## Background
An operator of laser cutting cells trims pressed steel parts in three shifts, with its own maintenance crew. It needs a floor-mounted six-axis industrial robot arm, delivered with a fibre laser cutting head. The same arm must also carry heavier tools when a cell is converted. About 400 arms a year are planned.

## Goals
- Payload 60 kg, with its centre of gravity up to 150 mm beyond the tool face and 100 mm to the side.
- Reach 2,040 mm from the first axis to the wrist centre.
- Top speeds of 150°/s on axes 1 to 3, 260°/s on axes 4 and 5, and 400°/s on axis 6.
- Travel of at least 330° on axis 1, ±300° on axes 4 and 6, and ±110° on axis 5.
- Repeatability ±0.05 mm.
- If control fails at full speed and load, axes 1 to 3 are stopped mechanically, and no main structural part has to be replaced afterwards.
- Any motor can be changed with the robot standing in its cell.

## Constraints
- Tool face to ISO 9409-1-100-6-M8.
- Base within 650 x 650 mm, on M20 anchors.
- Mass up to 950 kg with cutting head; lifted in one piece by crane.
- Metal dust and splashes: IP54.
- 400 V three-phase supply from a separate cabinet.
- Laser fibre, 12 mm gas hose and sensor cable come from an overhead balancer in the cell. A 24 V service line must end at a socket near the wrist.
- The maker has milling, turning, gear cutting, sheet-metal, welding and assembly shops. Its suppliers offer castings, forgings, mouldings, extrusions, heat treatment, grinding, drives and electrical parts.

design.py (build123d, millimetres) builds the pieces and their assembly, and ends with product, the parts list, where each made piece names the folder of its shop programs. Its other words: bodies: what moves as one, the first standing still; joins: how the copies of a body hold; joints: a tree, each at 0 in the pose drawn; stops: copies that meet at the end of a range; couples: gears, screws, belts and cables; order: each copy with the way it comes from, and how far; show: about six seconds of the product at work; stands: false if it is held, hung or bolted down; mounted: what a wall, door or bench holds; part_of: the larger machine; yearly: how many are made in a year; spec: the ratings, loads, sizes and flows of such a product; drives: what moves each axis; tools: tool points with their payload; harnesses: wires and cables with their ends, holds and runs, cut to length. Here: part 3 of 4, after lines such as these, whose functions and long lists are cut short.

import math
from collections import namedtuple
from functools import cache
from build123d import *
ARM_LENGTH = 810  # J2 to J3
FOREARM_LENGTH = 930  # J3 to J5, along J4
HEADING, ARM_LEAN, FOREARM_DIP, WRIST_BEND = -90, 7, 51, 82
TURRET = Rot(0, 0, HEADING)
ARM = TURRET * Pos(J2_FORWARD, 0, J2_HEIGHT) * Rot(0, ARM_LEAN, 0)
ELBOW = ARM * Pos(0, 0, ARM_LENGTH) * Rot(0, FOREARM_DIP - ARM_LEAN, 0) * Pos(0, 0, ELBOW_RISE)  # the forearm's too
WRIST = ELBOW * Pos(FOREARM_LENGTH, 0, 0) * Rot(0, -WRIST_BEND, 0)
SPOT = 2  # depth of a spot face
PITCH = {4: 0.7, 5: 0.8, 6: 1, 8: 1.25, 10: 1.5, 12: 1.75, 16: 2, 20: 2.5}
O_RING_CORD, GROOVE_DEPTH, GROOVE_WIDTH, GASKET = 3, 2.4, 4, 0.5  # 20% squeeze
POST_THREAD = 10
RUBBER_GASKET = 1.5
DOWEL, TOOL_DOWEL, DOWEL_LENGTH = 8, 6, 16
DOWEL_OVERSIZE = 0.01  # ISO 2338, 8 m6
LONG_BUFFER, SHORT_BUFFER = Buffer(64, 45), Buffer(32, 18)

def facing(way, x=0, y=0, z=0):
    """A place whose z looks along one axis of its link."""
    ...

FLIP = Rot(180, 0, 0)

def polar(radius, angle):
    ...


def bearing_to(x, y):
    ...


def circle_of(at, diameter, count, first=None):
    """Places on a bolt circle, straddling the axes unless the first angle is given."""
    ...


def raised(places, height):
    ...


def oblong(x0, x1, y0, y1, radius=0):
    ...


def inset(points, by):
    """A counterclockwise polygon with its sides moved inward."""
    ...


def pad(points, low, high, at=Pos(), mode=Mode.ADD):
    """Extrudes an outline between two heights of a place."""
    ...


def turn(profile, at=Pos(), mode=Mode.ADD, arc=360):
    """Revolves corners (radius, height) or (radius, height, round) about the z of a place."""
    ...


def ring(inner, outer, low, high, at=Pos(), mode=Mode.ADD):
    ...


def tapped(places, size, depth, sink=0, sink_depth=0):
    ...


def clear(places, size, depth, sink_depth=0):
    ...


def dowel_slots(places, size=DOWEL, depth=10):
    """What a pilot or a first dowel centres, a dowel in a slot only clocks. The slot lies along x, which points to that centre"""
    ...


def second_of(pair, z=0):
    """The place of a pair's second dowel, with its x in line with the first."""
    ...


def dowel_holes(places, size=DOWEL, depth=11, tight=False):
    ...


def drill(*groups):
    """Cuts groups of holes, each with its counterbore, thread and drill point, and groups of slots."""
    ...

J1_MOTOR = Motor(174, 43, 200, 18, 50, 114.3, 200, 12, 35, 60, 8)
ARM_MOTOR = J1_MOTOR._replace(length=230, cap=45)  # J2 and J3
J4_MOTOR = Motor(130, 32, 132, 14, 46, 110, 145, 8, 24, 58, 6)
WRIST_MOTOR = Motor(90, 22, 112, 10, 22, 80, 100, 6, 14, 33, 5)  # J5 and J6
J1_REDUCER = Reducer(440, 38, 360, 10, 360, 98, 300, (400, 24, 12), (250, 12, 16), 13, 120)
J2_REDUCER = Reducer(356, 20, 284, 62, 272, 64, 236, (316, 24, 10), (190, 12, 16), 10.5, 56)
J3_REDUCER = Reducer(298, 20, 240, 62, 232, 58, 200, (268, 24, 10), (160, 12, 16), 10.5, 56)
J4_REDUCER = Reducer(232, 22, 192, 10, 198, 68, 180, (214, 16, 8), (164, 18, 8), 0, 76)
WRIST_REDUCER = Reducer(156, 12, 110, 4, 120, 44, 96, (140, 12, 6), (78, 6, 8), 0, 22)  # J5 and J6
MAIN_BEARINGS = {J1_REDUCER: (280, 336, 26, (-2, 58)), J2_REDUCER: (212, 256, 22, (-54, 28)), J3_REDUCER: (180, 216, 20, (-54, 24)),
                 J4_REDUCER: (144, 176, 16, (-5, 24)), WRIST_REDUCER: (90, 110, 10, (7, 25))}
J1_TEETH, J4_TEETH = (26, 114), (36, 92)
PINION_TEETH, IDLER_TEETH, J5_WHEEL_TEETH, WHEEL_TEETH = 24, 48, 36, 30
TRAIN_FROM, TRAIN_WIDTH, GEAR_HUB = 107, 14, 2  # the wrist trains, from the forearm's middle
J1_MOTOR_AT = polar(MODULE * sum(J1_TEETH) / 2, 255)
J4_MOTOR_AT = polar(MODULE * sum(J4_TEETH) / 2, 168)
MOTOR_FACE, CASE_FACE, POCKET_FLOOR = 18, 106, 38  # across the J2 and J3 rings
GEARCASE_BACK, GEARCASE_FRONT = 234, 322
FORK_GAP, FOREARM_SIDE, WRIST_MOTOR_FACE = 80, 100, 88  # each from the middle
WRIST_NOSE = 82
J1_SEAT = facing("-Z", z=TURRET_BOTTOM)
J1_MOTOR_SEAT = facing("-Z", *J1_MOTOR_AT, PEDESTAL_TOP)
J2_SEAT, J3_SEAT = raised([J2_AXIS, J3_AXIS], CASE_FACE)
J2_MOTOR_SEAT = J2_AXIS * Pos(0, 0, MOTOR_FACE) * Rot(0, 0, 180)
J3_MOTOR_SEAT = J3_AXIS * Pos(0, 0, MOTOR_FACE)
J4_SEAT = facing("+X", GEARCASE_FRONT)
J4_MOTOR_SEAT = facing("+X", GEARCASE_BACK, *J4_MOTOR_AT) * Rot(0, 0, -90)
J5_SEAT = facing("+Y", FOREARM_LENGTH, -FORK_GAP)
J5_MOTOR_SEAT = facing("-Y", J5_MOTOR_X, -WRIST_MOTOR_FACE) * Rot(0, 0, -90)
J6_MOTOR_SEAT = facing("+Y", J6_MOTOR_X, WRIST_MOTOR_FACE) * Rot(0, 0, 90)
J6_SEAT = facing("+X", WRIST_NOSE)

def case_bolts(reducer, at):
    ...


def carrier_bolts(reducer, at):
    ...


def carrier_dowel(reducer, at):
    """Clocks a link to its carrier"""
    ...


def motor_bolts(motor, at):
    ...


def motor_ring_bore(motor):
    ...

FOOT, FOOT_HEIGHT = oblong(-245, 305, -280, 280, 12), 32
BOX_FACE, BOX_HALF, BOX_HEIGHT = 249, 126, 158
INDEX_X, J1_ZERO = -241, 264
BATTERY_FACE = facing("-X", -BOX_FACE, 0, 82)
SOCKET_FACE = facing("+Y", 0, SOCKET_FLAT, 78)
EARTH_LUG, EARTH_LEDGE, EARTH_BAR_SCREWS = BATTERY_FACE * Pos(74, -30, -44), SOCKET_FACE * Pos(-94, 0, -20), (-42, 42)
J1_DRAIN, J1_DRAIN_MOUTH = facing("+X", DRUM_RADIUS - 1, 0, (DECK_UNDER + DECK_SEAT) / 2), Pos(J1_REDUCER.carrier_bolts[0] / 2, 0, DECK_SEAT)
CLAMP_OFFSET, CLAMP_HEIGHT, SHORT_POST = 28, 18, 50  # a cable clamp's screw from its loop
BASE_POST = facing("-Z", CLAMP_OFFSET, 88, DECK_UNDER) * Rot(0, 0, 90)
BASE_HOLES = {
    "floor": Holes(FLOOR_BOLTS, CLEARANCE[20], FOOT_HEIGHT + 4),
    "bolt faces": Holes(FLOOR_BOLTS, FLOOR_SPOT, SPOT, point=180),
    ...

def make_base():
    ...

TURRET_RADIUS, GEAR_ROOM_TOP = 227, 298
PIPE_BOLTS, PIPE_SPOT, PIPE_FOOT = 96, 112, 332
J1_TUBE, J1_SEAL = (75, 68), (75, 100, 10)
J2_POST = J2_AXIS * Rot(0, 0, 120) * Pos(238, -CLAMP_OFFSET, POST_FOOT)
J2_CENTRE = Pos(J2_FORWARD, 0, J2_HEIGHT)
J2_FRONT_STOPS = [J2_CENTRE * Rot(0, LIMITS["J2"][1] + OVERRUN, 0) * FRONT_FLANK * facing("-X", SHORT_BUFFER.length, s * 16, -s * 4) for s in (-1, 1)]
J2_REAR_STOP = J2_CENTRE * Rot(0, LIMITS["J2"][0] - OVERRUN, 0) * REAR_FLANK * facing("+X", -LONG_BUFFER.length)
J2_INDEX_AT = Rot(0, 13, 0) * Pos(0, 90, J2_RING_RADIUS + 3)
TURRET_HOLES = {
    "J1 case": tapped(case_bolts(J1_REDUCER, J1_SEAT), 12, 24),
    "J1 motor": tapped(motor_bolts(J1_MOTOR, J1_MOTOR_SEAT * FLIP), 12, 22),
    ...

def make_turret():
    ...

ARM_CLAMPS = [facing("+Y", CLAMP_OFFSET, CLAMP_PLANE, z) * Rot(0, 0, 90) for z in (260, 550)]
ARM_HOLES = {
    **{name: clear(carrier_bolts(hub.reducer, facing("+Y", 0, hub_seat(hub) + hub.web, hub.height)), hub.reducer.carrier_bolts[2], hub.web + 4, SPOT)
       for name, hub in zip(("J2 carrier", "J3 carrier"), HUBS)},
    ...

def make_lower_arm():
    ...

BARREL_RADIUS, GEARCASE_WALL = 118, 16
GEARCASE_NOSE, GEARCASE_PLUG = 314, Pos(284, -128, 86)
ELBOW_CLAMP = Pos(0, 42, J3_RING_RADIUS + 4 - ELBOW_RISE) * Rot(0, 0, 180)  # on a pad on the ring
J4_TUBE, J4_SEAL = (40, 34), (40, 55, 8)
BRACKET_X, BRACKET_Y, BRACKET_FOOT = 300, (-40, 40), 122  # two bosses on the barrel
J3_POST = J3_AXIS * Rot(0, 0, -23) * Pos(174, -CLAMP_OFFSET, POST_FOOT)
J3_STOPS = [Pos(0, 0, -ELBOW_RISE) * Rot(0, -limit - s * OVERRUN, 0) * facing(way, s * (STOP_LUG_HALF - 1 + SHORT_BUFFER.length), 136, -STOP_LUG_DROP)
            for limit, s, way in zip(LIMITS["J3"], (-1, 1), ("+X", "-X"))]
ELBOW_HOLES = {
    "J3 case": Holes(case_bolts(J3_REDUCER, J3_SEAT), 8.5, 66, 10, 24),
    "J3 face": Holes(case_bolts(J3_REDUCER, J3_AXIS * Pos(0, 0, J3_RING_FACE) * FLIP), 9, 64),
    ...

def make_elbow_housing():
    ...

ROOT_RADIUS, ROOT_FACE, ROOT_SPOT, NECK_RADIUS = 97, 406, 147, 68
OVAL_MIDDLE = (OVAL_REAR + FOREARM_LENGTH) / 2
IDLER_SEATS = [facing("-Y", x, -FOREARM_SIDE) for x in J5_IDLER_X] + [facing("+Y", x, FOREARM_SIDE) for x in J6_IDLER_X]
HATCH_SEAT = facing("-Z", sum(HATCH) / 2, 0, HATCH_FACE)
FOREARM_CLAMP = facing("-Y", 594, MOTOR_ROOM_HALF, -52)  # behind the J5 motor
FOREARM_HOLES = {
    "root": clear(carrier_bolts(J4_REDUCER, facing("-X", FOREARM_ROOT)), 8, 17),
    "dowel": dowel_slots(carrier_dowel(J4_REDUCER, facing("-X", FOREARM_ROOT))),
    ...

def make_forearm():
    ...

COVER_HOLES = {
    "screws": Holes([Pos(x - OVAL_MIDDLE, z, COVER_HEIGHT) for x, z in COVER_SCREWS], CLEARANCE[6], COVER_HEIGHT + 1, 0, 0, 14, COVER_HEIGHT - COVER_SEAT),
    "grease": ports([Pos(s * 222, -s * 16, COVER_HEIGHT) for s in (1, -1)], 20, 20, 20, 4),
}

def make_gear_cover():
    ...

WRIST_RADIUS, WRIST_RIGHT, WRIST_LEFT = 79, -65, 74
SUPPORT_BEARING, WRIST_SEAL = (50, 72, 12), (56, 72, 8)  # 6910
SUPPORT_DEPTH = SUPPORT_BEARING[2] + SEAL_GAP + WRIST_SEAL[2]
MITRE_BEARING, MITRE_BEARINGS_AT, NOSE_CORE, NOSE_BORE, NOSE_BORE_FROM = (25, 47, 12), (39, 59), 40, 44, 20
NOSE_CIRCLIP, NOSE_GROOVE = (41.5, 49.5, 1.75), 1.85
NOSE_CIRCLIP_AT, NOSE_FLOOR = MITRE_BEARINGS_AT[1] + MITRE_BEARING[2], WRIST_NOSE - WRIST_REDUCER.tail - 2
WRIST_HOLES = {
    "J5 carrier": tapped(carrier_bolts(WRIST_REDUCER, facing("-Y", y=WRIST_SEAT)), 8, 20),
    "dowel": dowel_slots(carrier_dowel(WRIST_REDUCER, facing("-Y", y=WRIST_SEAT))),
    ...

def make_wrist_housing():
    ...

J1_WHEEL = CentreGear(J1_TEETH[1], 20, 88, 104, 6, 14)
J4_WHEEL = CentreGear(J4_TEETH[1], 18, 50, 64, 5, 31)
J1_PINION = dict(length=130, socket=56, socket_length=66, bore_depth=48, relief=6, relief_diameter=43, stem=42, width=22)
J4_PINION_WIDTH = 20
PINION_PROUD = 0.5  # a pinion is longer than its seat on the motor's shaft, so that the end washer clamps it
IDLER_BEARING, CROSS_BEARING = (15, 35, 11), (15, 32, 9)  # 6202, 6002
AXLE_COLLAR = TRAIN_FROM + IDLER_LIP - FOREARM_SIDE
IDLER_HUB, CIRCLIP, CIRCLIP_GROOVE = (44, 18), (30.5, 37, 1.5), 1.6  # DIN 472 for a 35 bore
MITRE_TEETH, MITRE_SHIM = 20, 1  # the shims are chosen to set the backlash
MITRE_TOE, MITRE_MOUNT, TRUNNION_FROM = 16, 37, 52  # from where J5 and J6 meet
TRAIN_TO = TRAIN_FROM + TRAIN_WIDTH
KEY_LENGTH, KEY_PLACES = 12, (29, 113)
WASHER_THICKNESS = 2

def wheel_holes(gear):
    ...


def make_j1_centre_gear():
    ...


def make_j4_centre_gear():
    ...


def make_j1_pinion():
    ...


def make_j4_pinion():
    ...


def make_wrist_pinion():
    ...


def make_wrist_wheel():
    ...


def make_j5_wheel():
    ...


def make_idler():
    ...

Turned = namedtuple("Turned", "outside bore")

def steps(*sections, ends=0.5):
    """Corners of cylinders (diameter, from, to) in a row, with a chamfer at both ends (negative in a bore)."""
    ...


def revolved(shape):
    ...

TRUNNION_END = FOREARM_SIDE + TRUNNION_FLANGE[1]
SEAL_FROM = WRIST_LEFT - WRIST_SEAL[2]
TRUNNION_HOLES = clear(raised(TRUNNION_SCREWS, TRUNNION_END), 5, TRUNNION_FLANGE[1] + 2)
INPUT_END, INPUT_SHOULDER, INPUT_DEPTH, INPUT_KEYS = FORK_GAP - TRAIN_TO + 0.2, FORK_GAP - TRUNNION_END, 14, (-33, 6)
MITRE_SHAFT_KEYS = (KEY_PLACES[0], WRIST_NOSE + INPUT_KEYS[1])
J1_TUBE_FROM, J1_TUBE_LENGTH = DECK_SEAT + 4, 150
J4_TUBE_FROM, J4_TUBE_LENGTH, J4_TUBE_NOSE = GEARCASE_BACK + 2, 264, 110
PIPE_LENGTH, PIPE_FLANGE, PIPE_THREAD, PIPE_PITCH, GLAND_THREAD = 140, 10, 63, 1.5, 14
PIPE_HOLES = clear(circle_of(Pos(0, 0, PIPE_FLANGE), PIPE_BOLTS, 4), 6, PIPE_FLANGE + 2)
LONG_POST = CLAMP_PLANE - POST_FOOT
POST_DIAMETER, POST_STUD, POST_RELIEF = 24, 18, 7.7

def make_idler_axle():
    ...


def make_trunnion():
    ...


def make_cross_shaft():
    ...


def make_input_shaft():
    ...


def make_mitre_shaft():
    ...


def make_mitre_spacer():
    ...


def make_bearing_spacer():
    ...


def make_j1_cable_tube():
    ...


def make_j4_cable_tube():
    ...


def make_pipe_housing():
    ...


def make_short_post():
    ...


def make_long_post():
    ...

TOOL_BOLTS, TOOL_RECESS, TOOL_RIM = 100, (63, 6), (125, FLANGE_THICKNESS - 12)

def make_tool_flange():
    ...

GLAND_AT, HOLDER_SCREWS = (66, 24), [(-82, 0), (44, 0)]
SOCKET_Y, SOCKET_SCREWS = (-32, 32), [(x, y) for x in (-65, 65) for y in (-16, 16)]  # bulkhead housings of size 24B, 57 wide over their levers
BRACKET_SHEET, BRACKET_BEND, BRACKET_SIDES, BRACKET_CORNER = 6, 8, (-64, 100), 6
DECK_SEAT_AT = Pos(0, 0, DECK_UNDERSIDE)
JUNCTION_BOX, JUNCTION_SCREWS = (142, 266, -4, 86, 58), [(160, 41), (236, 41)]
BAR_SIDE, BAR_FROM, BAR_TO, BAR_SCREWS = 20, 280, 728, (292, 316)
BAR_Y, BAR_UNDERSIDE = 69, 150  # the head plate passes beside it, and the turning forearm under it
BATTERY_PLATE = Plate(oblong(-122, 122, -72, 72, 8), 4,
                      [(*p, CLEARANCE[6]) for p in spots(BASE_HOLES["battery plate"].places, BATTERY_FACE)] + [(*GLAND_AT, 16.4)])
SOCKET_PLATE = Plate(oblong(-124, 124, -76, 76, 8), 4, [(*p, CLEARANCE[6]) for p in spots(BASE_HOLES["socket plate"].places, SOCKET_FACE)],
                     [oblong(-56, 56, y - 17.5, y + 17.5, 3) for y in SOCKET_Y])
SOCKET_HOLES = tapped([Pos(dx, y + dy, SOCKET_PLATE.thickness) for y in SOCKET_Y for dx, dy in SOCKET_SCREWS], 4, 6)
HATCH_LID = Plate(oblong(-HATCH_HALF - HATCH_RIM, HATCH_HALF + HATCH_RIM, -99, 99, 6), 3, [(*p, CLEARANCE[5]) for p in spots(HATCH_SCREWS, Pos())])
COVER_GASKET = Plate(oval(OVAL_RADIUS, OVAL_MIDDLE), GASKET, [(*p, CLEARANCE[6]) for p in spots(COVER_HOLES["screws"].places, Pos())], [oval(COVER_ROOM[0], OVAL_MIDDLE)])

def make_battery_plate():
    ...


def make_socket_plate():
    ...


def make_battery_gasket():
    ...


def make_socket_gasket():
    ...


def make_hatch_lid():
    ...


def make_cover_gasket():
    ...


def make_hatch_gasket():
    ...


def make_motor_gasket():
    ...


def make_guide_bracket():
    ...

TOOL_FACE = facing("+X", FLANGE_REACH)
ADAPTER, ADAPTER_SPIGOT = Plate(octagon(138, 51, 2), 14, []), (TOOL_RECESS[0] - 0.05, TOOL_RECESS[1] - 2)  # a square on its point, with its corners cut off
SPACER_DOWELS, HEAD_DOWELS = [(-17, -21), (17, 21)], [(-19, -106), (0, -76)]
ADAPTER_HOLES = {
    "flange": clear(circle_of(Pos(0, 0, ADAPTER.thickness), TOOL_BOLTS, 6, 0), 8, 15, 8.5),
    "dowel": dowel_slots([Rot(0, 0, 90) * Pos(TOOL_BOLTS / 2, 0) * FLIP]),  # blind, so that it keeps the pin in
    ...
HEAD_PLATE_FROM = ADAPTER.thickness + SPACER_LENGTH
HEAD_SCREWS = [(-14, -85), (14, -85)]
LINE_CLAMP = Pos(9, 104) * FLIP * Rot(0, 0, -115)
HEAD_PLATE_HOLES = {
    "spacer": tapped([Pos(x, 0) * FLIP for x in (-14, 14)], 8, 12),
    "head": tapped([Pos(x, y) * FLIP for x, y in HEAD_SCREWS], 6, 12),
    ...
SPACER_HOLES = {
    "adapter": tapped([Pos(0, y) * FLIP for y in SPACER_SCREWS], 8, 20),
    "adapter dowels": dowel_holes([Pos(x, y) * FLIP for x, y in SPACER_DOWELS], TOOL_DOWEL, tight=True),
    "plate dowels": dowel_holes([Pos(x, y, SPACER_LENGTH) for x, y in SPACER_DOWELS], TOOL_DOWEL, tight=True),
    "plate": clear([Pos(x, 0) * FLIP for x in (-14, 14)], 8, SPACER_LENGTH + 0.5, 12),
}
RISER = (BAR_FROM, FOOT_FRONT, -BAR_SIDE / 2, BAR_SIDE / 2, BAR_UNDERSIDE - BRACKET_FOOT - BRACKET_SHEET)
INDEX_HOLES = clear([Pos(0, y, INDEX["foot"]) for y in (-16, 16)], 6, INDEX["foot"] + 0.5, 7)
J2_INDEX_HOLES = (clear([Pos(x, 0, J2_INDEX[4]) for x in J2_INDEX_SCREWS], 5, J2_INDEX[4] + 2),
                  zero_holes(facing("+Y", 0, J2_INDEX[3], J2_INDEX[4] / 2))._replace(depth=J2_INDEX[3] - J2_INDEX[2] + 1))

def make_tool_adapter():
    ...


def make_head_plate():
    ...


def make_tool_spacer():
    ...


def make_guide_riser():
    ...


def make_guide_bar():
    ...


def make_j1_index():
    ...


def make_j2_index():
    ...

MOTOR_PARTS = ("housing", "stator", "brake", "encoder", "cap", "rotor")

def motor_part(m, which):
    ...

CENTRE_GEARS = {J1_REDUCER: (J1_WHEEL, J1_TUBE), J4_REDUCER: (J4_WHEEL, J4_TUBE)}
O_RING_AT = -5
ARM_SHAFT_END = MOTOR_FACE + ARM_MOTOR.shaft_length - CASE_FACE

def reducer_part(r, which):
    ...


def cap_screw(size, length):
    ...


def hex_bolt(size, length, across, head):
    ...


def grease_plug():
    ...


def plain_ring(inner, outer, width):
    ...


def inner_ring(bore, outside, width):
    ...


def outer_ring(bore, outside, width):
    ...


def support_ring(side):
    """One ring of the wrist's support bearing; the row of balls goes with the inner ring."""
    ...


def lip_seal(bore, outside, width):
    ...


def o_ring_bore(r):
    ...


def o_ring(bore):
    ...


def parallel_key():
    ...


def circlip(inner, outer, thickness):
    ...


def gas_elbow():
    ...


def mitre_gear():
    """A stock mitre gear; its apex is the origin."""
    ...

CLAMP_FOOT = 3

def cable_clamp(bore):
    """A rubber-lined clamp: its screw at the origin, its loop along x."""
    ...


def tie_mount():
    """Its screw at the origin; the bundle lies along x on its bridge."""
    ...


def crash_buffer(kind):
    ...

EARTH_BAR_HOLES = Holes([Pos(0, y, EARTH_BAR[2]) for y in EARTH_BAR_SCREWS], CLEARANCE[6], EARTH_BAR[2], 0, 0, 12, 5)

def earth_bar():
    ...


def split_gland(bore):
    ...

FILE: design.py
def panel_socket():
    with BuildPart() as socket:
        pad(oblong(-8, 84, -28.5, 28.5, 2), 9, 21)  # the locking lever, and its pivots
        pad(oblong(-10, 74, -24.5, 24.5), 9, 21, mode=Mode.SUBTRACT)
        ring(0, 8, -26, 26, facing("+Y", z=15))
        pad(oblong(-70, 70, -21.5, 21.5, 4), 0, 4)
        pad(oblong(-60, 60, -21, 21, 4), 4, 28)
        pad(oblong(-56, 56, -17, 17, 2), 14, 28, mode=Mode.SUBTRACT)
        pad(oblong(-55, 55, -17, 17, 3), -16, 0)
        drill(clear([Pos(x, y, 4) for x, y in SOCKET_SCREWS], 4, 4))
    return socket.part


def battery_pack():
    (x0, _), (x1, _) = HOLDER_SCREWS
    with BuildPart() as pack:
        pad(oblong(x0 - 6, x1 + 6, -12, 12, 4), -4, 0)
        pad(oblong(x0 + 6, x1 - 6, -30, 30, 5), -30, 0)
        drill(clear([Pos(x, y) for x, y in HOLDER_SCREWS], 4, 4))
    return pack.part


def cable_gland():
    with BuildPart() as gland:
        with BuildSketch():
            RegularPolygon(11, 6, major_radius=False)
        extrude(amount=6)
        turn([(0, -11), (8, -11), (8, 6), (11, 6), (11, 26, 5), (0, 26)])
        ring(0, 6.5, -11, 26, mode=Mode.SUBTRACT)
    return gland.part


def gland_nut():
    with BuildPart() as nut:
        with BuildSketch():
            RegularPolygon(10, 6, major_radius=False)
            Circle(8, mode=Mode.SUBTRACT)
        extrude(amount=5)
    return nut.part


def junction_box():
    x0, x1, y0, y1, height = JUNCTION_BOX
    with BuildPart() as box:
        pad(oblong(x0, x1, y0, y1, 6), 0, height)
        fillet(box.faces().sort_by(Axis.Z)[-1].edges(), 3)
        pad(oblong(x0 + 3, x1 - 3, y0 + 3, y1 - 3, 3), 18, height - 3, mode=Mode.SUBTRACT)
        turn([(0, 0), (24, 0), (24, 10), (19, 10), (19, 32, 6), (0, 32)], facing("-Y", x0 + 66, y0, 28))
        turn([(0, 0), (11, 0), (11, 24, 4), (0, 24)], facing("-X", x0, y0 + 44, height - 14))
        turn([(0, 0), (8, 0), (8, 34, 4), (0, 34)], facing("-X", x0, y0 + 14, 18))
        drill(tapped([Pos(x, y) * FLIP for x, y in JUNCTION_SCREWS], 6, 12))
    return box.part


SERVICE_CABLE = 7
CONDUIT, CONDUIT_FROM, CONDUIT_LENGTH, FITTING_LENGTH = 26, 360, 300, 30
TIE_X = (CONDUIT_FROM - FITTING_LENGTH / 2, 490, CONDUIT_FROM + CONDUIT_LENGTH + FITTING_LENGTH / 2)


def conduit_fitting():
    """It grips the service cable, behind a bell mouth."""
    bore, rim = SERVICE_CABLE / 2, CONDUIT / 2
    with BuildPart() as fitting:
        turn([(bore, 0), (rim, 0), (rim, FITTING_LENGTH), (bore + 2.5, FITTING_LENGTH), (bore, 21, 60)])
    return fitting.part


def service_socket():
    """The conduit's end piece, with its socket under a screw cap."""
    with BuildPart() as socket:
        revolved(Turned(steps((CONDUIT, 0, FITTING_LENGTH), (12, FITTING_LENGTH, FITTING_LENGTH + 4), (16, FITTING_LENGTH + 4, FITTING_LENGTH + 18), ends=1), []))
    return socket.part


def cable_tie():
    """Round the guide bar and the conduit beside it."""
    far = BAR_SIDE / 2 + CONDUIT
    loop = [(-BAR_SIDE / 2, 0), (far, 0, CONDUIT / 2), (far, CONDUIT, CONDUIT / 2), (BAR_SIDE, CONDUIT), (-BAR_SIDE / 2, BAR_SIDE)]
    with BuildPart() as tie:
        pad(inset(loop, -1.4), -2.4, 2.4, facing("+X"))
        pad(loop, -2.4, 2.4, facing("+X"), Mode.SUBTRACT)
    return tie.part


# The cutting head: z = 0 is the back of the head plate, and the beam leaves toward -y. The light comes down from the fibre, and two mirrors carry it over to the barrel.
HEAD_PARTS = ("collimator block", "focus block", "barrel", "lens", "nozzle")
HEAD_NECK, COLLIMATOR_BLOCK, FOCUS_BLOCK = (-128, -115, 20, -12, 36), (-177, -128, 23, -14, 34), (-246, -179, 17, -8, 36)  # y from and to, half width, z from and to
BEAM = facing("-Y", 0, HEAD_NECK[1], 38)
BARREL, BARREL_BORE = [(17, 0), (17, 14), (9, 131), (8, 180)], [(12, 3), (12, 60), (10, 60), (4, 180)]  # radius, along the beam
LENS, NOZZLE_LENGTH = (24, 4), 18
FIBRE_SOCKET, SENSOR_SOCKET = (Pos(x, y, z) * Rot(0, 0, -25) * facing("+Y") for x, y, z in ((22, -100, -23), (31, -116, -8)))


@cache
def cutting_head(which):
    nose, tip = BARREL[-1]
    with BuildPart() as head:
        if which == "barrel":
            turn([(0, 0), *BARREL, *BARREL_BORE[::-1], (0, BARREL_BORE[0][1])], BEAM)
        elif which == "lens":
            ring(0, LENS[0], BARREL_BORE[1][1] - LENS[1], BARREL_BORE[1][1], BEAM)
        elif which == "nozzle":
            turn([(BARREL_BORE[-1][0], tip), (nose, tip), (nose, tip + 8), (2, tip + NOZZLE_LENGTH), (0.75, tip + NOZZLE_LENGTH)], BEAM)
        else:
            for low, high, half, back, front in (FOCUS_BLOCK,) if which == "focus block" else (HEAD_NECK, COLLIMATOR_BLOCK):
                pad(oblong(-half, half, back, front, 2), -high, -low, facing("-Y"))
            if which == "focus block":
                pad(oblong(3 - half, half - 3, back + 3, front - 3, 2), -COLLIMATOR_BLOCK[0], -high, facing("-Y"))
            else:
                pad(oblong(-25, 25, -125, -70, 3), -12, 0)  # its foot
                pad(oblong(-8, 24, -146, -117, 4), -34, -2)  # mirror box behind the plate
                ring(0, 18, -26, 0, FIBRE_SOCKET)
                ring(0, 10, -20, 0, SENSOR_SOCKET)
                turn([(0, -4), (3, -4), (3, 14), (7, 14), (7, 24, 1), (0, 24)], facing("-X", -half, -160, -8))  # lens centring screw
                drill(clear([Pos(x, y) for x, y in HEAD_SCREWS], 6, 12), dowel_holes([Pos(*HEAD_DOWELS[0])], TOOL_DOWEL, 9), dowel_slots(second_of(HEAD_DOWELS), TOOL_DOWEL, 9))
                ring(0, 10, -44, -6, FIBRE_SOCKET, Mode.SUBTRACT)
            turn([(0, 0), *BARREL, (0, tip)], BEAM, Mode.SUBTRACT)
        if which in ("collimator block", "barrel"):
            ring(0, 12, -29, BEAM.position.Z, Pos(2, -137), Mode.SUBTRACT)  # the beam's way between the mirrors, which are left out
    return head.part


# ---------------------------------------------------------------- where the copies stand
def spin(place, angle):
    return place * Rot(0, 0, angle)


def lifted(place, height):
    return place * Pos(0, 0, height)


def within(frame, places, height=0):
    return [frame * lifted(place, height) for place in places]


Drive = namedtuple("Drive", "motor_name motor motor_at rotor_turn reducer_name reducer reducer_at input_turn copy")
HALF_WHEEL_TOOTH = 180 / WHEEL_TEETH
DRIVES = {
    "J1": Drive("J1 motor", J1_MOTOR, TURRET * J1_MOTOR_SEAT, 180 / J1_TEETH[0] - bearing_to(*J1_MOTOR_AT), "J1 reducer", J1_REDUCER, TURRET * J1_SEAT, -bearing_to(*J1_MOTOR_AT), (1, 1)),
    "J2": Drive("Arm motor", ARM_MOTOR, TURRET * J2_MOTOR_SEAT, 0, "J2 reducer", J2_REDUCER, TURRET * J2_SEAT, 180, (1, 1)),
    "J3": Drive("Arm motor", ARM_MOTOR, ELBOW * J3_MOTOR_SEAT, 0, "J3 reducer", J3_REDUCER, ELBOW * J3_SEAT, 0, (2, 1)),
    "J4": Drive("J4 motor", J4_MOTOR, ELBOW * J4_MOTOR_SEAT, bearing_to(*J4_MOTOR_AT) + 180 / J4_TEETH[0], "J4 reducer", J4_REDUCER, ELBOW * J4_SEAT, bearing_to(*J4_MOTOR_AT), (1, 1)),
    "J5": Drive("Wrist motor", WRIST_MOTOR, ELBOW * J5_MOTOR_SEAT, 0, "Wrist reducer", WRIST_REDUCER, ELBOW * J5_SEAT, 0, (1, 1)),
    "J6": Drive("Wrist motor", WRIST_MOTOR, ELBOW * J6_MOTOR_SEAT, 0, "Wrist reducer", WRIST_REDUCER, WRIST * J6_SEAT, 180 / MITRE_TEETH - WRIST_BEND - HALF_WHEEL_TOOTH, (2, 2)),
}
ROTOR = {j: spin(d.motor_at, d.rotor_turn) for j, d in DRIVES.items()}
INPUT = {j: spin(d.reducer_at, d.input_turn) for j, d in DRIVES.items()}
CARRIER = {j: d.reducer_at for j, d in DRIVES.items()}

CARRIER.update(J2=ARM * facing("+Y", y=CASE_FACE), J3=ARM * facing("+Y", 0, CASE_FACE, ARM_LENGTH), J5=WRIST * facing("+Y", y=-FORK_GAP))

J1_WHEEL_AT, J4_WHEEL_AT = (lifted(INPUT[j], -gear.stand_off) * FLIP for j, gear in (("J1", J1_WHEEL), ("J4", J4_WHEEL)))
J1_PINION_AT = lifted(ROTOR["J1"], J1_MOTOR.shaft_length - J1_PINION["bore_depth"])
CROSS_AXIS = ELBOW * facing("+Y", FOREARM_LENGTH)
CROSS_SHAFT_AT = spin(CROSS_AXIS, HALF_WHEEL_TOOTH)
MITRES = [CROSS_SHAFT_AT, lifted(INPUT["J6"], -WRIST_NOSE)]
KEYS = [lifted(shaft, z) for shaft, places in ((CROSS_SHAFT_AT, KEY_PLACES), (INPUT["J5"], INPUT_KEYS), (MITRES[1], MITRE_SHAFT_KEYS)) for z in places]
MOTOR_RINGS = [lifted(DRIVES[j].motor_at, GROOVE_DEPTH - O_RING_CORD / 2) for j in ("J1", "J2", "J3", "J4")]
PINIONS = [lifted(ROTOR[j], TRAIN_FROM - WRIST_MOTOR_FACE) for j in ("J5", "J6")]
WHEELS = [lifted(INPUT["J5"], FORK_GAP - TRAIN_FROM) * FLIP, lifted(CROSS_SHAFT_AT, TRAIN_FROM)]
SHAFT_WASHERS = raised(raised(PINIONS, PINION_PROUD) + WHEELS, TRAIN_WIDTH)
PINION_WASHER = lifted(ROTOR["J4"], J4_MOTOR.shaft_length + PINION_PROUD)
AXLES = within(ELBOW, IDLER_SEATS)
IDLERS = [spin(lifted(axle, TRAIN_FROM - FOREARM_SIDE), 180 / IDLER_TEETH * (k % 2 == 0)) for k, axle in enumerate(AXLES)]
CROSS_BEARINGS = [lifted(CROSS_AXIS, z) for z in (TRUNNION_FROM, TRUNNION_END - CROSS_BEARING[2])]
SUPPORT_AT = lifted(CROSS_AXIS, WRIST_LEFT - SUPPORT_DEPTH)
MITRE_BEARINGS = [lifted(MITRES[1], z) for z in MITRE_BEARINGS_AT]
AXLE_ENDS = raised(AXLES, TRAIN_TO - FOREARM_SIDE)
ROOT_WASHERS = carrier_bolts(J4_REDUCER, ELBOW * facing("+X", ROOT_FACE))
PIPES = [TURRET * Pos(0, 0, PIPE_FOOT), ELBOW * facing("-X", GEARCASE_BACK)]
PIPE_GLANDS = raised(PIPES, PIPE_LENGTH)
TOOL = WRIST * TOOL_FACE
HEAD_AT = lifted(TOOL, HEAD_PLATE_FROM)
DOWELS = raised([*(carrier_dowel(d.reducer, lifted(CARRIER[j], d.reducer.length))[0] for j, d in DRIVES.items()), TOOL * Pos(*polar(TOOL_BOLTS / 2, 90))], -DOWEL_LENGTH / 2)
TOOL_DOWELS = [TOOL * Pos(x, y, z - DOWEL_LENGTH / 2) for z, pair in ((ADAPTER.thickness, SPACER_DOWELS), (HEAD_PLATE_FROM, SPACER_DOWELS), (HEAD_PLATE_FROM, HEAD_DOWELS)) for x, y in pair]
LONG_BUFFER_AT, SHORT_BUFFERS = TURRET * J2_REAR_STOP, within(ELBOW, J3_STOPS) + within(TURRET, J2_FRONT_STOPS)
J2_INDEX_SEAT = TURRET * J2_CENTRE * J2_INDEX_AT
DECK_TOP = ELBOW * lifted(DECK_SEAT_AT, BRACKET_SHEET)
BAR_AT = ELBOW * Pos(0, BAR_Y, BAR_UNDERSIDE)
CONDUIT_AT = BAR_AT * facing("+X", CONDUIT_FROM, (BAR_SIDE + CONDUIT) / 2, CONDUIT / 2)
CONDUIT_ROOT, CONDUIT_END = CONDUIT_AT * FLIP, lifted(CONDUIT_AT, CONDUIT_LENGTH)
SHORT_POST_AT = lifted(BASE_POST, -SPOT)
LONG_POSTS = [TURRET * J2_POST, ELBOW * J3_POST]
TIE_MOUNTS = [lifted(SHORT_POST_AT, SHORT_POST), ELBOW * FOREARM_CLAMP, ELBOW * ELBOW_CLAMP]
LOOP_CLAMPS = [lifted(LONG_POSTS[0], LONG_POST), *within(ARM, ARM_CLAMPS), lifted(LONG_POSTS[1], LONG_POST)]
TRUNK_BUNDLE, ARM_BUNDLE, WRIST_BUNDLE, TOOL_BUNDLE = 20, 15, 8, 11
BUSHING_BORE, BUSHING_LENGTH = 26, 20  # at its rear the J4 tube turns round the wrist harness, and at its nose it grips it
REAR_BUSHING, NOSE_BUSHING = (ELBOW * facing("+X", J4_TUBE_FROM + x) for x in (0, J4_TUBE_LENGTH - BUSHING_LENGTH))
BATTERY_PLATE_AT, SOCKET_PLATE_AT = raised([BATTERY_FACE, SOCKET_FACE], RUBBER_GASKET)
SOCKETS = [SOCKET_PLATE_AT * Pos(0, y, SOCKET_PLATE.thickness) for y in SOCKET_Y]
GLAND = BATTERY_PLATE_AT * Pos(*GLAND_AT, BATTERY_PLATE.thickness)
GAS_ELBOWS = [HEAD_AT * spin(HEAD_PLATE_HOLES[port].places[0], angle) for port, angle in (("gas in", 35), ("gas out", 0))]
EARTH_SPOT, EARTH_BAR_AT = raised([EARTH_LUG, EARTH_LEDGE], -SPOT)
TOOTHED_WASHER, LUG = 0.7, 1
FLOOR_WASHERS = raised(BASE_HOLES["floor"].places, -SPOT)
FLOOR_GRIP = FOOT_HEIGHT - SPOT + 3  # a floor bolt's end in the bed is left out
PLUGS = {
    "base": raised([J1_DRAIN], -1),
    "lower arm": within(ARM, ARM_HOLES["drains"].places),
    "turret": within(TURRET, TURRET_HOLES["grease"].places + TURRET_HOLES["J2 grease"].places),
    "elbow": within(ELBOW, raised([GEARCASE_PLUG], -ELBOW_HOLES["grease"].sink_depth) + ELBOW_HOLES["drains"].places + ELBOW_HOLES["J3 grease"].places),
    "wrist": within(WRIST, WRIST_HOLES["grease"].places),
}
GASKETS = [ELBOW * facing(way, OVAL_MIDDLE, s * FOREARM_SIDE) for way, s in (("-Y", -1), ("+Y", 1))]
COVERS = raised(GASKETS, COVER_GASKET.thickness)
PLUGS["forearm"] = [place for cover in COVERS for place in within(cover, COVER_HOLES["grease"].places, -COVER_HOLES["grease"].sink_depth)]


def on_case(joint):
    d = DRIVES[joint]
    return case_bolts(d.reducer, lifted(d.reducer_at, d.reducer.flange - d.reducer.sunk))


def on_motor(joint):
    d = DRIVES[joint]
    return motor_bolts(d.motor, lifted(d.motor_at, -d.motor.flange) * FLIP)


def in_holes(frame, holes, under=0):
    """Screws whose heads lie in the counterbores of these holes, or on what is laid over them."""
    return within(frame, holes.places, under - holes.sink_depth)


# name: thread, length, body, places. All are of grade 12.9. All but the earth screws go in with locking sealant, which also shuts the tapped holes that open into grease rooms;
# the faces under the carriers, the wrist reducers' cases and the trunnion take flange sealant. Neither film is drawn
SCREWS = {
    "J1 carrier": (16, 50, "base", in_holes(Pos(), BASE_HOLES["carrier"])),
    "J1 case": (12, 45, "turret", on_case("J1")),
    "J1 wheel": (6, 25, "J1 input", in_holes(J1_WHEEL_AT, wheel_holes(J1_WHEEL))),
    "J1 pinion": (8, 90, "J1 rotor", [lifted(J1_PINION_AT, J1_PINION["length"] - 10)]),
    "J1 motor": (12, 35, "turret", on_motor("J1")),
    **{f"{j} input": (8, 30, f"{j} rotor", [lifted(INPUT[j], ARM_SHAFT_END + 12)]) for j in ("J2", "J3")},
    "J2 case": (10, 30, "turret", on_case("J2")),
    "J2 carrier": (16, 50, "lower arm", in_holes(ARM, ARM_HOLES["J2 carrier"])),
    "J2 motor": (12, 35, "turret", on_motor("J2")),
    "J3 case": (10, 30, "elbow", on_case("J3")),
    "J3 carrier": (16, 50, "lower arm", in_holes(ARM, ARM_HOLES["J3 carrier"])),
    "J3 motor": (12, 35, "elbow", on_motor("J3")),
    "J4 case": (8, 40, "elbow", on_case("J4")),
    "J4 wheel": (5, 25, "J4 input", in_holes(J4_WHEEL_AT, wheel_holes(J4_WHEEL))),
    "J4 pinion": (6, 16, "J4 rotor", [lifted(PINION_WASHER, WASHER_THICKNESS)]),
    "J4 motor": (8, 30, "elbow", on_motor("J4")),
    "J4 carrier": (8, 35, "forearm", raised(ROOT_WASHERS, WASHER_THICKNESS)),
    "turret pipe": (6, 20, "turret", in_holes(PIPES[0], PIPE_HOLES)),
    "elbow pipe": (6, 25, "elbow", in_holes(PIPES[1], PIPE_HOLES)),
    "J5 motor": (6, 20, "forearm", in_holes(ELBOW, FOREARM_HOLES["J5 motor"])),
    "J6 motor": (6, 20, "forearm", in_holes(ELBOW, FOREARM_HOLES["J6 motor"])),
    "J5 case": (6, 25, "forearm", in_holes(ELBOW, FOREARM_HOLES["J5 case"])),
    "J5 carrier": (8, 55, "wrist", carrier_bolts(WRIST_REDUCER, lifted(CARRIER["J5"], 10 - WRIST_REDUCER.tail) * FLIP)),
    "J6 case": (6, 25, "wrist", in_holes(WRIST, WRIST_HOLES["J6 case"], WRIST_REDUCER.flange)),
    "J6 carrier": (8, 50, "flange", carrier_bolts(WRIST_REDUCER, lifted(CARRIER["J6"], 10 - WRIST_REDUCER.tail) * FLIP)),
    "trunnion": (5, 16, "forearm", in_holes(CROSS_AXIS, TRUNNION_HOLES)),
    "axles": (6, 40, "forearm", raised(AXLE_ENDS, WASHER_THICKNESS)),
    **{name: (5, 70 if body == "J5 input" else 12, body, [lifted(place, WASHER_THICKNESS)]) for name, body, place in
       zip(("J5 pinion", "J6 pinion", "J5 wheel", "J6 wheel"), ("J5 rotor", "J6 rotor", "J5 input", "cross shaft"), SHAFT_WASHERS)},
    "cross mitre": (5, 12, "cross shaft", [lifted(MITRES[0], MITRE_TOE - WASHER_THICKNESS) * FLIP]),
    "J6 mitre": (5, 12, "J6 input", [lifted(MITRES[1], MITRE_TOE - WASHER_THICKNESS) * FLIP]),
    "covers": (6, 25, "forearm", [place for cover in COVERS for place in in_holes(cover, COVER_HOLES["screws"])]),
    "hatch": (5, 12, "forearm", in_holes(ELBOW, FOREARM_HOLES["hatch"], RUBBER_GASKET + HATCH_LID.thickness)),
    "battery plate": (6, 16, "base", in_holes(Pos(), BASE_HOLES["battery plate"], RUBBER_GASKET + BATTERY_PLATE.thickness)),
    "socket plate": (6, 16, "base", in_holes(Pos(), BASE_HOLES["socket plate"], RUBBER_GASKET + SOCKET_PLATE.thickness)),
    "sockets": (4, 8, "base", in_holes(SOCKET_PLATE_AT, SOCKET_HOLES, 4)),
    "battery": (4, 8, "base", [BATTERY_PLATE_AT * Pos(x, y, -4) * FLIP for x, y in HOLDER_SCREWS]),
    "earth": (6, 10, "base", [lifted(EARTH_SPOT, TOOTHED_WASHER + LUG)]),
    "earth bar": (6, 20, "base", in_holes(EARTH_BAR_AT, EARTH_BAR_HOLES)),
    "J1 index": (6, 50, "base", in_holes(Pos(INDEX_X, 0, BOX_HEIGHT), INDEX_HOLES)),
    "J2 index": (5, 20, "turret", in_holes(J2_INDEX_SEAT, J2_INDEX_HOLES[0])),
    **{f"{body} clamps": (8, 16, body, raised(places, CLAMP_FOOT)) for body, places in
       (("base", TIE_MOUNTS[:1]), ("turret", LOOP_CLAMPS[:1]), ("lower arm", LOOP_CLAMPS[1:3]), ("elbow", LOOP_CLAMPS[3:]), ("forearm", TIE_MOUNTS[1:2]))},
    "elbow tie": (8, 16, "elbow", raised(TIE_MOUNTS[2:], CLAMP_FOOT)),
    "line clamp": (8, 12, "flange", [lifted(HEAD_AT * LINE_CLAMP, CLAMP_FOOT)]),
    "bracket": (8, 20, "elbow", in_holes(ELBOW, ELBOW_HOLES["bracket"], BRACKET_SHEET)),
    "junction box": (6, 16, "elbow", [ELBOW * DECK_SEAT_AT * Pos(x, y) * FLIP for x, y in JUNCTION_SCREWS]),
    "bar": (6, 40, "elbow", [ELBOW * Pos(x, BAR_Y, BRACKET_FOOT) * FLIP for x in BAR_SCREWS]),
    "adapter": (8, 20, "flange", in_holes(TOOL, ADAPTER_HOLES["flange"])),
    "spacer": (8, 25, "flange", in_holes(TOOL, ADAPTER_HOLES["spacer"])),
    "head plate": (8, 70, "flange", in_holes(lifted(TOOL, ADAPTER.thickness), SPACER_HOLES["plate"])),
    "head": (6, 20, "flange", [HEAD_AT * Pos(x, y, -12) * FLIP for x, y in HEAD_SCREWS]),
}


def screws(size, length):
    return [place * cap_screw(size, length) for *kind, _, places in SCREWS.values() if kind == [size, length] for place in places]


def motors(motor, which):
    return [(ROTOR[j] if which == "rotor" else d.motor_at) * motor_part(motor, which) for j, d in DRIVES.items() if d.motor is motor]


def reducers(reducer, which):
    places = [{"carrier": CARRIER[j], "input": INPUT[j]}.get(which, d.reducer_at) for j, d in DRIVES.items() if d.reducer is reducer]
    heights = MAIN_BEARINGS[reducer][3] if which == "bearing" else [0]
    return [lifted(place, z) * reducer_part(reducer, which) for place in places for z in heights]


def copies(piece, places):
    return [place * piece for place in places]


if __name__ == "__main__":
    assembly = Compound(children=[
        Pos() * make_base(),  # Base-1
        TURRET * make_turret(),  # Turret-1
        ARM * make_lower_arm(),  # Lower arm-1
        ELBOW * make_elbow_housing(),  # Elbow housing-1
        ELBOW * make_forearm(),  # Forearm-1
        *copies(make_gear_cover(), COVERS),  # Gear cover
        *copies(make_cover_gasket(), GASKETS),  # Cover gasket
        WRIST * make_wrist_housing(),  # Wrist housing-1
        lifted(CARRIER["J6"], WRIST_REDUCER.length) * make_tool_flange(),  # Tool flange-1
        *copies(make_pipe_housing(), PIPES),  # Pipe housing
        *copies(make_motor_gasket(), within(ELBOW, [J5_MOTOR_SEAT, J6_MOTOR_SEAT])),  # Motor gasket
        ELBOW * HATCH_SEAT * make_hatch_gasket(),  # Hatch gasket-1
        ELBOW * lifted(HATCH_SEAT, RUBBER_GASKET) * make_hatch_lid(),  # Hatch lid-1
        BATTERY_FACE * make_battery_gasket(),  # Battery gasket-1
        BATTERY_PLATE_AT * make_battery_plate(),  # Battery plate-1
        SOCKET_FACE * make_socket_gasket(),  # Socket gasket-1
        SOCKET_PLATE_AT * make_socket_plate(),  # Socket plate-1
        Pos(INDEX_X, 0, BOX_HEIGHT) * make_j1_index(),  # J1 index-1
        J2_INDEX_SEAT * make_j2_index(),  # J2 index-1
        J1_WHEEL_AT * make_j1_centre_gear(),  # J1 centre gear-1
        J1_PINION_AT * make_j1_pinion(),  # J1 pinion-1
        Pos(0, 0, J1_TUBE_FROM) * make_j1_cable_tube(),  # J1 cable tube-1
        J4_WHEEL_AT * make_j4_centre_gear(),  # J4 centre gear-1
        lifted(ROTOR["J4"], J4_MOTOR.shaft_length - J4_PINION_WIDTH) * make_j4_pinion(),  # J4 pinion-1
        ELBOW * facing("+X", J4_TUBE_FROM) * make_j4_cable_tube(),  # J4 cable tube-1
        *copies(make_wrist_pinion(), PINIONS),  # Wrist pinion
        *copies(make_idler(), IDLERS),  # Idler
        *copies(make_idler_axle(), AXLES),  # Idler axle
        WHEELS[0] * make_j5_wheel(),  # J5 wheel-1
        WHEELS[1] * make_wrist_wheel(),  # Wrist wheel-1
        CROSS_AXIS * make_trunnion(),  # Trunnion-1
        CROSS_SHAFT_AT * make_cross_shaft(),  # Cross shaft-1
        CROSS_SHAFT_AT * make_bearing_spacer(),  # Bearing spacer-1
        INPUT["J5"] * make_input_shaft(),  # Input shaft-1
        MITRES[1] * make_mitre_shaft(),  # Mitre shaft-1
        MITRES[1] * make_mitre_spacer(),  # Mitre spacer-1
        SHORT_POST_AT * make_short_post(),  # Short post-1
        *copies(make_long_post(), LONG_POSTS),  # Long post
        ELBOW * make_guide_bracket(),  # Guide bracket-1
        lifted(BAR_AT, -RISER[4]) * make_guide_riser(),  # Guide riser-1
        BAR_AT * make_guide_bar(),  # Guide bar-1
        TOOL * make_tool_adapter(),  # Tool adapter-1
        lifted(TOOL, ADAPTER.thickness) * make_tool_spacer(),  # Tool spacer-1
        HEAD_AT * make_head_plate(),  # Head plate-1
        HEAD_AT * cutting_head("collimator block"),  # Cutting head collimator block-1
        HEAD_AT * cutting_head("focus block"),  # Cutting head focus block-1
        HEAD_AT * cutting_head("barrel"),  # Cutting head barrel-1
        HEAD_AT * cutting_head("lens"),  # Cutting head lens-1
        HEAD_AT * cutting_head("nozzle"),  # Cutting head nozzle-1
        DECK_TOP * junction_box(),  # Junction box-1
        CONDUIT_AT * plain_ring(CONDUIT - 5, CONDUIT, CONDUIT_LENGTH),  # Conduit-1
        CONDUIT_ROOT * conduit_fitting(),  # Conduit fitting-1
        CONDUIT_END * service_socket(),  # Service socket-1
        *copies(cable_tie(), [BAR_AT * Pos(x, 0) for x in TIE_X]),  # Cable tie
        *copies(gas_elbow(), GAS_ELBOWS),  # Gas elbow
        *motors(J1_MOTOR, "housing"),  # J1 motor housing
        *motors(J1_MOTOR, "stator"),  # J1 motor stator
        *motors(J1_MOTOR, "brake"),  # J1 motor brake
        *motors(J1_MOTOR, "encoder"),  # J1 motor encoder
        *motors(J1_MOTOR, "cap"),  # J1 motor cap
        *motors(J1_MOTOR, "rotor"),  # J1 motor rotor
        *motors(ARM_MOTOR, "housing"),  # Arm motor housing
        *motors(ARM_MOTOR, "stator"),  # Arm motor stator
        *motors(ARM_MOTOR, "brake"),  # Arm motor brake
        *motors(ARM_MOTOR, "encoder"),  # Arm motor encoder
        *motors(ARM_MOTOR, "cap"),  # Arm motor cap
        *motors(ARM_MOTOR, "rotor"),  # Arm motor rotor
        *motors(J4_MOTOR, "housing"),  # J4 motor housing
        *motors(J4_MOTOR, "stator"),  # J4 motor stator
        *motors(J4_MOTOR, "brake"),  # J4 motor brake
        *motors(J4_MOTOR, "encoder"),  # J4 motor encoder
        *motors(J4_MOTOR, "cap"),  # J4 motor cap
        *motors(J4_MOTOR, "rotor"),  # J4 motor rotor
        *motors(WRIST_MOTOR, "housing"),  # Wrist motor housing
        *motors(WRIST_MOTOR, "stator"),  # Wrist motor stator
        *motors(WRIST_MOTOR, "brake"),  # Wrist motor brake
        *motors(WRIST_MOTOR, "encoder"),  # Wrist motor encoder
        *motors(WRIST_MOTOR, "cap"),  # Wrist motor cap
        *motors(WRIST_MOTOR, "rotor"),  # Wrist motor rotor
        *reducers(J1_REDUCER, "case"),  # J1 reducer case
        *reducers(J1_REDUCER, "bearing"),  # J1 reducer bearing
        *reducers(J1_REDUCER, "carrier"),  # J1 reducer carrier
        *reducers(J1_REDUCER, "input"),  # J1 reducer input
        lifted(INPUT["J1"], O_RING_AT) * o_ring(o_ring_bore(J1_REDUCER)),  # J1 O-ring-1
        *reducers(J2_REDUCER, "case"),  # J2 reducer case
        *reducers(J2_REDUCER, "bearing"),  # J2 reducer bearing
        *reducers(J2_REDUCER, "carrier"),  # J2 reducer carrier
        *reducers(J2_REDUCER, "input"),  # J2 reducer input
        lifted(INPUT["J2"], O_RING_AT) * o_ring(o_ring_bore(J2_REDUCER)),  # J2 O-ring-1
        *reducers(J3_REDUCER, "case"),  # J3 reducer case
        *reducers(J3_REDUCER, "bearing"),  # J3 reducer bearing
        *reducers(J3_REDUCER, "carrier"),  # J3 reducer carrier
        *reducers(J3_REDUCER, "input"),  # J3 reducer input
        lifted(INPUT["J3"], O_RING_AT) * o_ring(o_ring_bore(J3_REDUCER)),  # J3 O-ring-1
        *reducers(J4_REDUCER, "case"),  # J4 reducer case
        *reducers(J4_REDUCER, "bearing"),  # J4 reducer bearing
        *reducers(J4_REDUCER, "carrier"),  # J4 reducer carrier
        *reducers(J4_REDUCER, "input"),  # J4 reducer input
        lifted(INPUT["J4"], O_RING_AT) * o_ring(o_ring_bore(J4_REDUCER)),  # J4 O-ring-1
        *reducers(WRIST_REDUCER, "case"),  # Wrist reducer case
        *reducers(WRIST_REDUCER, "bearing"),  # Wrist reducer bearing
        *reducers(WRIST_REDUCER, "carrier"),  # Wrist reducer carrier
        *reducers(WRIST_REDUCER, "input"),  # Wrist reducer input
        *copies(o_ring(motor_ring_bore(ARM_MOTOR)), MOTOR_RINGS[:3]),  # Motor O-ring
        MOTOR_RINGS[3] * o_ring(motor_ring_bore(J4_MOTOR)),  # J4 motor O-ring-1
        Pos(0, 0, GEAR_ROOM_TOP) * lip_seal(*J1_SEAL),  # J1 lip seal-1
        ELBOW * facing("-X", GEARCASE_BACK + GEARCASE_WALL) * lip_seal(*J4_SEAL),  # J4 lip seal-1
        lifted(CROSS_AXIS, SEAL_FROM) * lip_seal(*WRIST_SEAL),  # J5 lip seal-1
        *copies(inner_ring(*IDLER_BEARING), raised(AXLES, AXLE_COLLAR)),  # Idler bearing inner
        *copies(outer_ring(*IDLER_BEARING), raised(AXLES, AXLE_COLLAR)),  # Idler bearing outer
        *copies(inner_ring(*CROSS_BEARING), CROSS_BEARINGS),  # Cross bearing inner
        *copies(outer_ring(*CROSS_BEARING), CROSS_BEARINGS),  # Cross bearing outer
        SUPPORT_AT * support_ring(inner_ring),  # Support bearing inner-1
        SUPPORT_AT * support_ring(outer_ring),  # Support bearing outer-1
        *copies(inner_ring(*MITRE_BEARING), MITRE_BEARINGS),  # Mitre bearing inner
        *copies(outer_ring(*MITRE_BEARING), MITRE_BEARINGS),  # Mitre bearing outer
        lifted(MITRES[1], NOSE_CIRCLIP_AT) * circlip(*NOSE_CIRCLIP),  # Nose circlip-1
        *copies(mitre_gear(), MITRES),  # Mitre gear
        *copies(plain_ring(14.1, 20, MITRE_SHIM), raised(MITRES, MITRE_MOUNT)),  # Mitre shim
        *copies(plain_ring(5.3, 18, WASHER_THICKNESS), raised(MITRES, MITRE_TOE - WASHER_THICKNESS)),  # Mitre washer
        *copies(circlip(*CIRCLIP), raised(IDLERS, TRAIN_WIDTH)),  # Circlip
        *copies(parallel_key(), KEYS),  # Key
        *copies(plain_ring(5.3, 22, WASHER_THICKNESS), SHAFT_WASHERS),  # Shaft washer
        *copies(plain_ring(6.4, 20, WASHER_THICKNESS), AXLE_ENDS),  # Axle washer
        *copies(plain_ring(8.4, 16, WASHER_THICKNESS), ROOT_WASHERS),  # Root washer
        PINION_WASHER * plain_ring(6.4, 30, WASHER_THICKNESS),  # Pinion washer-1
        *copies(plain_ring(0, DOWEL + DOWEL_OVERSIZE, DOWEL_LENGTH), DOWELS),  # Dowel
        *copies(plain_ring(0, TOOL_DOWEL, DOWEL_LENGTH), TOOL_DOWELS),  # Tool dowel
        LONG_BUFFER_AT * crash_buffer(LONG_BUFFER),  # Long buffer-1
        *copies(crash_buffer(SHORT_BUFFER), SHORT_BUFFERS),  # Short buffer
        *copies(tie_mount(), TIE_MOUNTS),  # Tie mount
        *copies(cable_clamp(ARM_BUNDLE), LOOP_CLAMPS),  # Arm clamp
        HEAD_AT * LINE_CLAMP * cable_clamp(TOOL_BUNDLE),  # Line clamp-1
        PIPE_GLANDS[0] * split_gland(TRUNK_BUNDLE),  # Trunk gland-1
        PIPE_GLANDS[1] * split_gland(WRIST_BUNDLE),  # Wrist gland-1
        REAR_BUSHING * plain_ring(BUSHING_BORE, J4_TUBE[1] + 0.4, BUSHING_LENGTH),  # Cable bushing-1
        NOSE_BUSHING * plain_ring(WRIST_BUNDLE, J4_TUBE[1] + 1, BUSHING_LENGTH),  # Gripping bushing-1
        SOCKETS[0] * panel_socket(),  # Panel socket-1
        SOCKETS[1] * panel_socket(),  # Power socket-1
        EARTH_BAR_AT * earth_bar(),  # Earth bar-1
        EARTH_SPOT * plain_ring(6.4, 11, TOOTHED_WASHER),  # Toothed washer-1
        BATTERY_PLATE_AT * battery_pack(),  # Battery pack-1
        GLAND * cable_gland(),  # Cable gland-1
        lifted(GLAND, -BATTERY_PLATE.thickness) * FLIP * gland_nut(),  # Gland nut-1
        *copies(grease_plug(), sum(PLUGS.values(), [])),  # Grease plug
        *copies(plain_ring(21, 37, 3), FLOOR_WASHERS),  # Floor washer
        *copies(hex_bolt(20, FLOOR_GRIP, 30, 12.5), raised(FLOOR_WASHERS, 3)),  # Floor bolt
        *screws(4, 8),  # Screw M4x8
        *screws(5, 12),  # Screw M5x12
        *screws(5, 16),  # Screw M5x16
        *screws(5, 20),  # Screw M5x20
        *screws(5, 25),  # Screw M5x25
        *screws(5, 70),  # Screw M5x70
        *screws(6, 10),  # Screw M6x10
        *screws(6, 16),  # Screw M6x16
        *screws(6, 20),  # Screw M6x20

        *screws(6, 25),  # Screw M6x25
        *screws(6, 40),  # Screw M6x40
        *screws(6, 50),  # Screw M6x50
        *screws(8, 12),  # Screw M8x12
        *screws(8, 16),  # Screw M8x16
        *screws(8, 20),  # Screw M8x20
        *screws(8, 25),  # Screw M8x25
        *screws(8, 30),  # Screw M8x30
        *screws(8, 35),  # Screw M8x35
        *screws(8, 40),  # Screw M8x40
        *screws(8, 50),  # Screw M8x50
        *screws(8, 55),  # Screw M8x55
        *screws(8, 70),  # Screw M8x70
        *screws(8, 90),  # Screw M8x90
        *screws(10, 30),  # Screw M10x30
        *screws(12, 35),  # Screw M12x35
        *screws(12, 45),  # Screw M12x45
        *screws(16, 50),  # Screw M16x50
    ])


# ---------------------------------------------------------------- product
def point(place, x=0, y=0, z=0):
    return [round(v, 3) for v in (place * Pos(x, y, z)).position]


def way(place, x=0, y=0, z=0):
    return [round(v, 6) for v in (place * Pos(x, y, z)).position - place.position]


def numbered(name, count, first=1):
    return [f"{name}-{k}" for k in range(first, first + count)]


def screw_names():
    names, counts = {}, {}
    for group, (size, length, _, places) in SCREWS.items():
        piece = f"Screw M{size}x{length}"
        names[group] = numbered(piece, len(places), counts.get(piece, 0) + 1)
        counts[piece] = counts.get(piece, 0) + len(places)
    return names


SCREW_NAMES = screw_names()
PLUG_BODIES = [body for body, places in PLUGS.items() for _ in places]
PLUG_NAMES = numbered("Grease plug", len(PLUG_BODIES))


def motor_copies(joint, *parts):
    d = DRIVES[joint]
    return [f"{d.motor_name} {part}-{d.copy[0]}" for part in parts or MOTOR_PARTS]


def reducer_copy(joint, part):
    d = DRIVES[joint]
    return f"{d.reducer_name} {part}-{d.copy[1]}"


def case_copies(joint):
    d = DRIVES[joint]
    return [reducer_copy(joint, "case"), *numbered(f"{d.reducer_name} bearing", 2, 2 * d.copy[1] - 1)]


def threads(places, size, depth):
    return [{"male": False, "d": size, "pitch": PITCH[size], "from": point(p), "to": point(p, z=-depth)} for p in places]


YELLOW, GREY, BLACK = "#e6c512 paint", "#4a4c4f paint", "#141416 paint"
IRON, LIGHT_ALLOY, GEAR_STEEL, STEEL, SHEET, ALUMINIUM = "ductile iron", "aluminium A356", "case-hardening steel 16MnCr5", "steel C45", "mild steel S235", "aluminium 6061-T6"
MADE = [
    (IRON, GREY, ["Base"]),
    (IRON, YELLOW, ["Turret", "Lower arm"]),
    (LIGHT_ALLOY, YELLOW, ["Elbow housing", "Forearm", "Gear cover", "Wrist housing"]),
    (ALUMINIUM, YELLOW, ["Pipe housing", "Hatch lid"]),
    ("card", "grey", ["Cover gasket", "Motor gasket"]),  # oil-proof gasket fibre
    ("rubber NBR", "black rubber", ["Hatch gasket", "Battery gasket", "Socket gasket"]),
    (SHEET, GREY, ["Battery plate", "Socket plate"]),
    (GEAR_STEEL, "steel", ["J1 centre gear", "J1 pinion", "J4 centre gear", "J4 pinion", "Wrist pinion", "Idler", "J5 wheel", "Wrist wheel"]),
    (STEEL, "steel", ["J1 cable tube", "J4 cable tube", "Idler axle", "Trunnion", "Cross shaft", "Bearing spacer", "Input shaft", "Mitre shaft", "Mitre spacer"]),
    (STEEL, "blackened steel", ["Tool flange"]),
    ("free-cutting steel 11SMnPb30", "blackened steel", ["Short post", "Long post"]),
    (ALUMINIUM, "aluminium", ["J1 index", "J2 index", "Guide riser", "Guide bar", "Tool adapter", "Tool spacer", "Head plate"]),
    ("aluminium 5052-H32", "aluminium", ["Guide bracket"]),
]
PIECES = {name: {"folder": name.lower().replace(" ", "_"), "material": material, "finish": finish} for material, finish, names in MADE for name in names}
for name in ("Short post", "Long post"):
    PIECES[name]["threads"] = [{"male": True, "d": POST_THREAD, "pitch": PITCH[POST_THREAD], "from": [0, 0, -3], "to": [0, 0, -POST_STUD]}]
for name, holes in (("Base", BASE_HOLES), ("Turret", TURRET_HOLES), ("Elbow housing", ELBOW_HOLES)):
    PIECES[name]["threads"] = [t for what, h in holes.items() if what.endswith("post") for t in threads(h.places, h.thread, h.thread_depth)]

# A servo motor gives its stall torque without end up to its rated power, and its peak torque and top speed for the seconds of a move.
for name, m, rating, kilos in (("J1 motor", J1_MOTOR, "4.5 kW, stall 22 N m at 15 A, peak 76 N m, top speed 4000 rpm", 25),
                               ("Arm motor", ARM_MOTOR, "5.5 kW, stall 30 N m at 20 A, peak 100 N m, top speed 4000 rpm", 29),
                               ("J4 motor", J4_MOTOR, "2.5 kW, stall 8 N m at 5.5 A, peak 32 N m, top speed 4000 rpm", 10),
                               ("Wrist motor", WRIST_MOTOR, "1 kW, stall 4 N m at 3.5 A, peak 12 N m, top speed 5000 rpm, tapped flange", 4)):
    for part, finish, share in zip(MOTOR_PARTS, (BLACK, "copper", "steel", "black plastic", "#d3213a plastic", "steel"), (0.22, 0.41, 0.15, 0.01, 0.01, 0.2)):
        PIECES[f"{name} {part}"] = {"bought": f"AC servo motor 400 V {rating}, frame {m.frame}, with shaft seal, 90 V spring brake and absolute encoder",
                                    "finish": finish, "grams": round(1000 * kilos * share)}
    PIECES[f"{name} rotor"]["threads"] = threads([Pos(0, 0, m.shaft_length)], m.draw_bolt, 3 * m.draw_bolt)
PIECES["Wrist motor housing"]["threads"] = threads(motor_bolts(WRIST_MOTOR, Pos()), WRIST_MOTOR.bolt, WRIST_MOTOR.flange)

RATIO = {J1_REDUCER: 35.6, J2_REDUCER: 159, J3_REDUCER: 156, J4_REDUCER: 32.5, WRIST_REDUCER: 57}
for name, r, rating, moment, kilos in (("J1 reducer", J1_REDUCER, "hollow, 3136 N m", 20000, 80), ("J2 reducer", J2_REDUCER, "4900 N m", 11000, 57), ("J3 reducer", J3_REDUCER, "3724 N m", 7000, 40),
                                       ("J4 reducer", J4_REDUCER, "hollow, 490 N m", 1760, 16), ("Wrist reducer", WRIST_REDUCER, "flat, 320 N m", 780, 4.5)):
    for part, finish, share in (("case", BLACK, 0.33), ("bearing", "steel", 0.04), ("carrier", "blackened steel", 0.56), ("input", "steel", 0.03)):
        PIECES[f"{name} {part}"] = {"bought": f"cycloidal reducer {RATIO[r]}:1, {rating}, with oil seal and main bearings for a tilting moment of {moment} N m", "material": "steel",
                                    "finish": finish, "grams": round(1000 * kilos * share)}
    size = r.carrier_bolts[2]
    if r is WRIST_REDUCER:
        PIECES[f"{name} case"]["threads"] = threads(case_bolts(r, FLIP), r.case_bolts[2], r.flange)
        PIECES[f"{name} input"]["threads"] = threads([Pos(0, 0, INPUT_DEPTH + 1) * FLIP], 5, 14)
    else:
        PIECES[f"{name} carrier"]["threads"] = threads(carrier_bolts(r, Pos(0, 0, r.length)), size, 2 * size + 4)
        PIECES[f"{name[:2]} O-ring"] = {"bought": f"ORING {o_ring_bore(r)}x{O_RING_CORD}", "material": "rubber NBR"}
    if r in CENTRE_GEARS:
        gear = CENTRE_GEARS[r][0]
        PIECES[f"{name} input"]["threads"] = threads(circle_of(Pos(0, 0, -gear.stand_off) * FLIP, gear.bolt_circle, 6), gear.bolt, 15)


def fine_thread(size, pitch, start, end, male=True):
    return [{"male": male, "d": size, "pitch": pitch, "from": [0, 0, start], "to": [0, 0, end]}]


def bought(what, material, finish, grams, **more):
    return {"bought": what, "material": material, "finish": finish, "grams": grams, **more}


PIECES["Pipe housing"]["threads"] = fine_thread(PIPE_THREAD, PIPE_PITCH, PIPE_LENGTH, PIPE_LENGTH - GLAND_THREAD, male=False)
PIECES.update({f"Screw M{size}x{length}": {"bought": f"ISO4762 M{size}x{length}", "finish": "blackened steel"} for size, length, _, _ in SCREWS.values()})
PIECES.update({
    **{f"Idler bearing {side}": {"bought": "BEARING 6202"} for side in ("inner", "outer")},
    **{f"Cross bearing {side}": {"bought": "BEARING 6002"} for side in ("inner", "outer")},
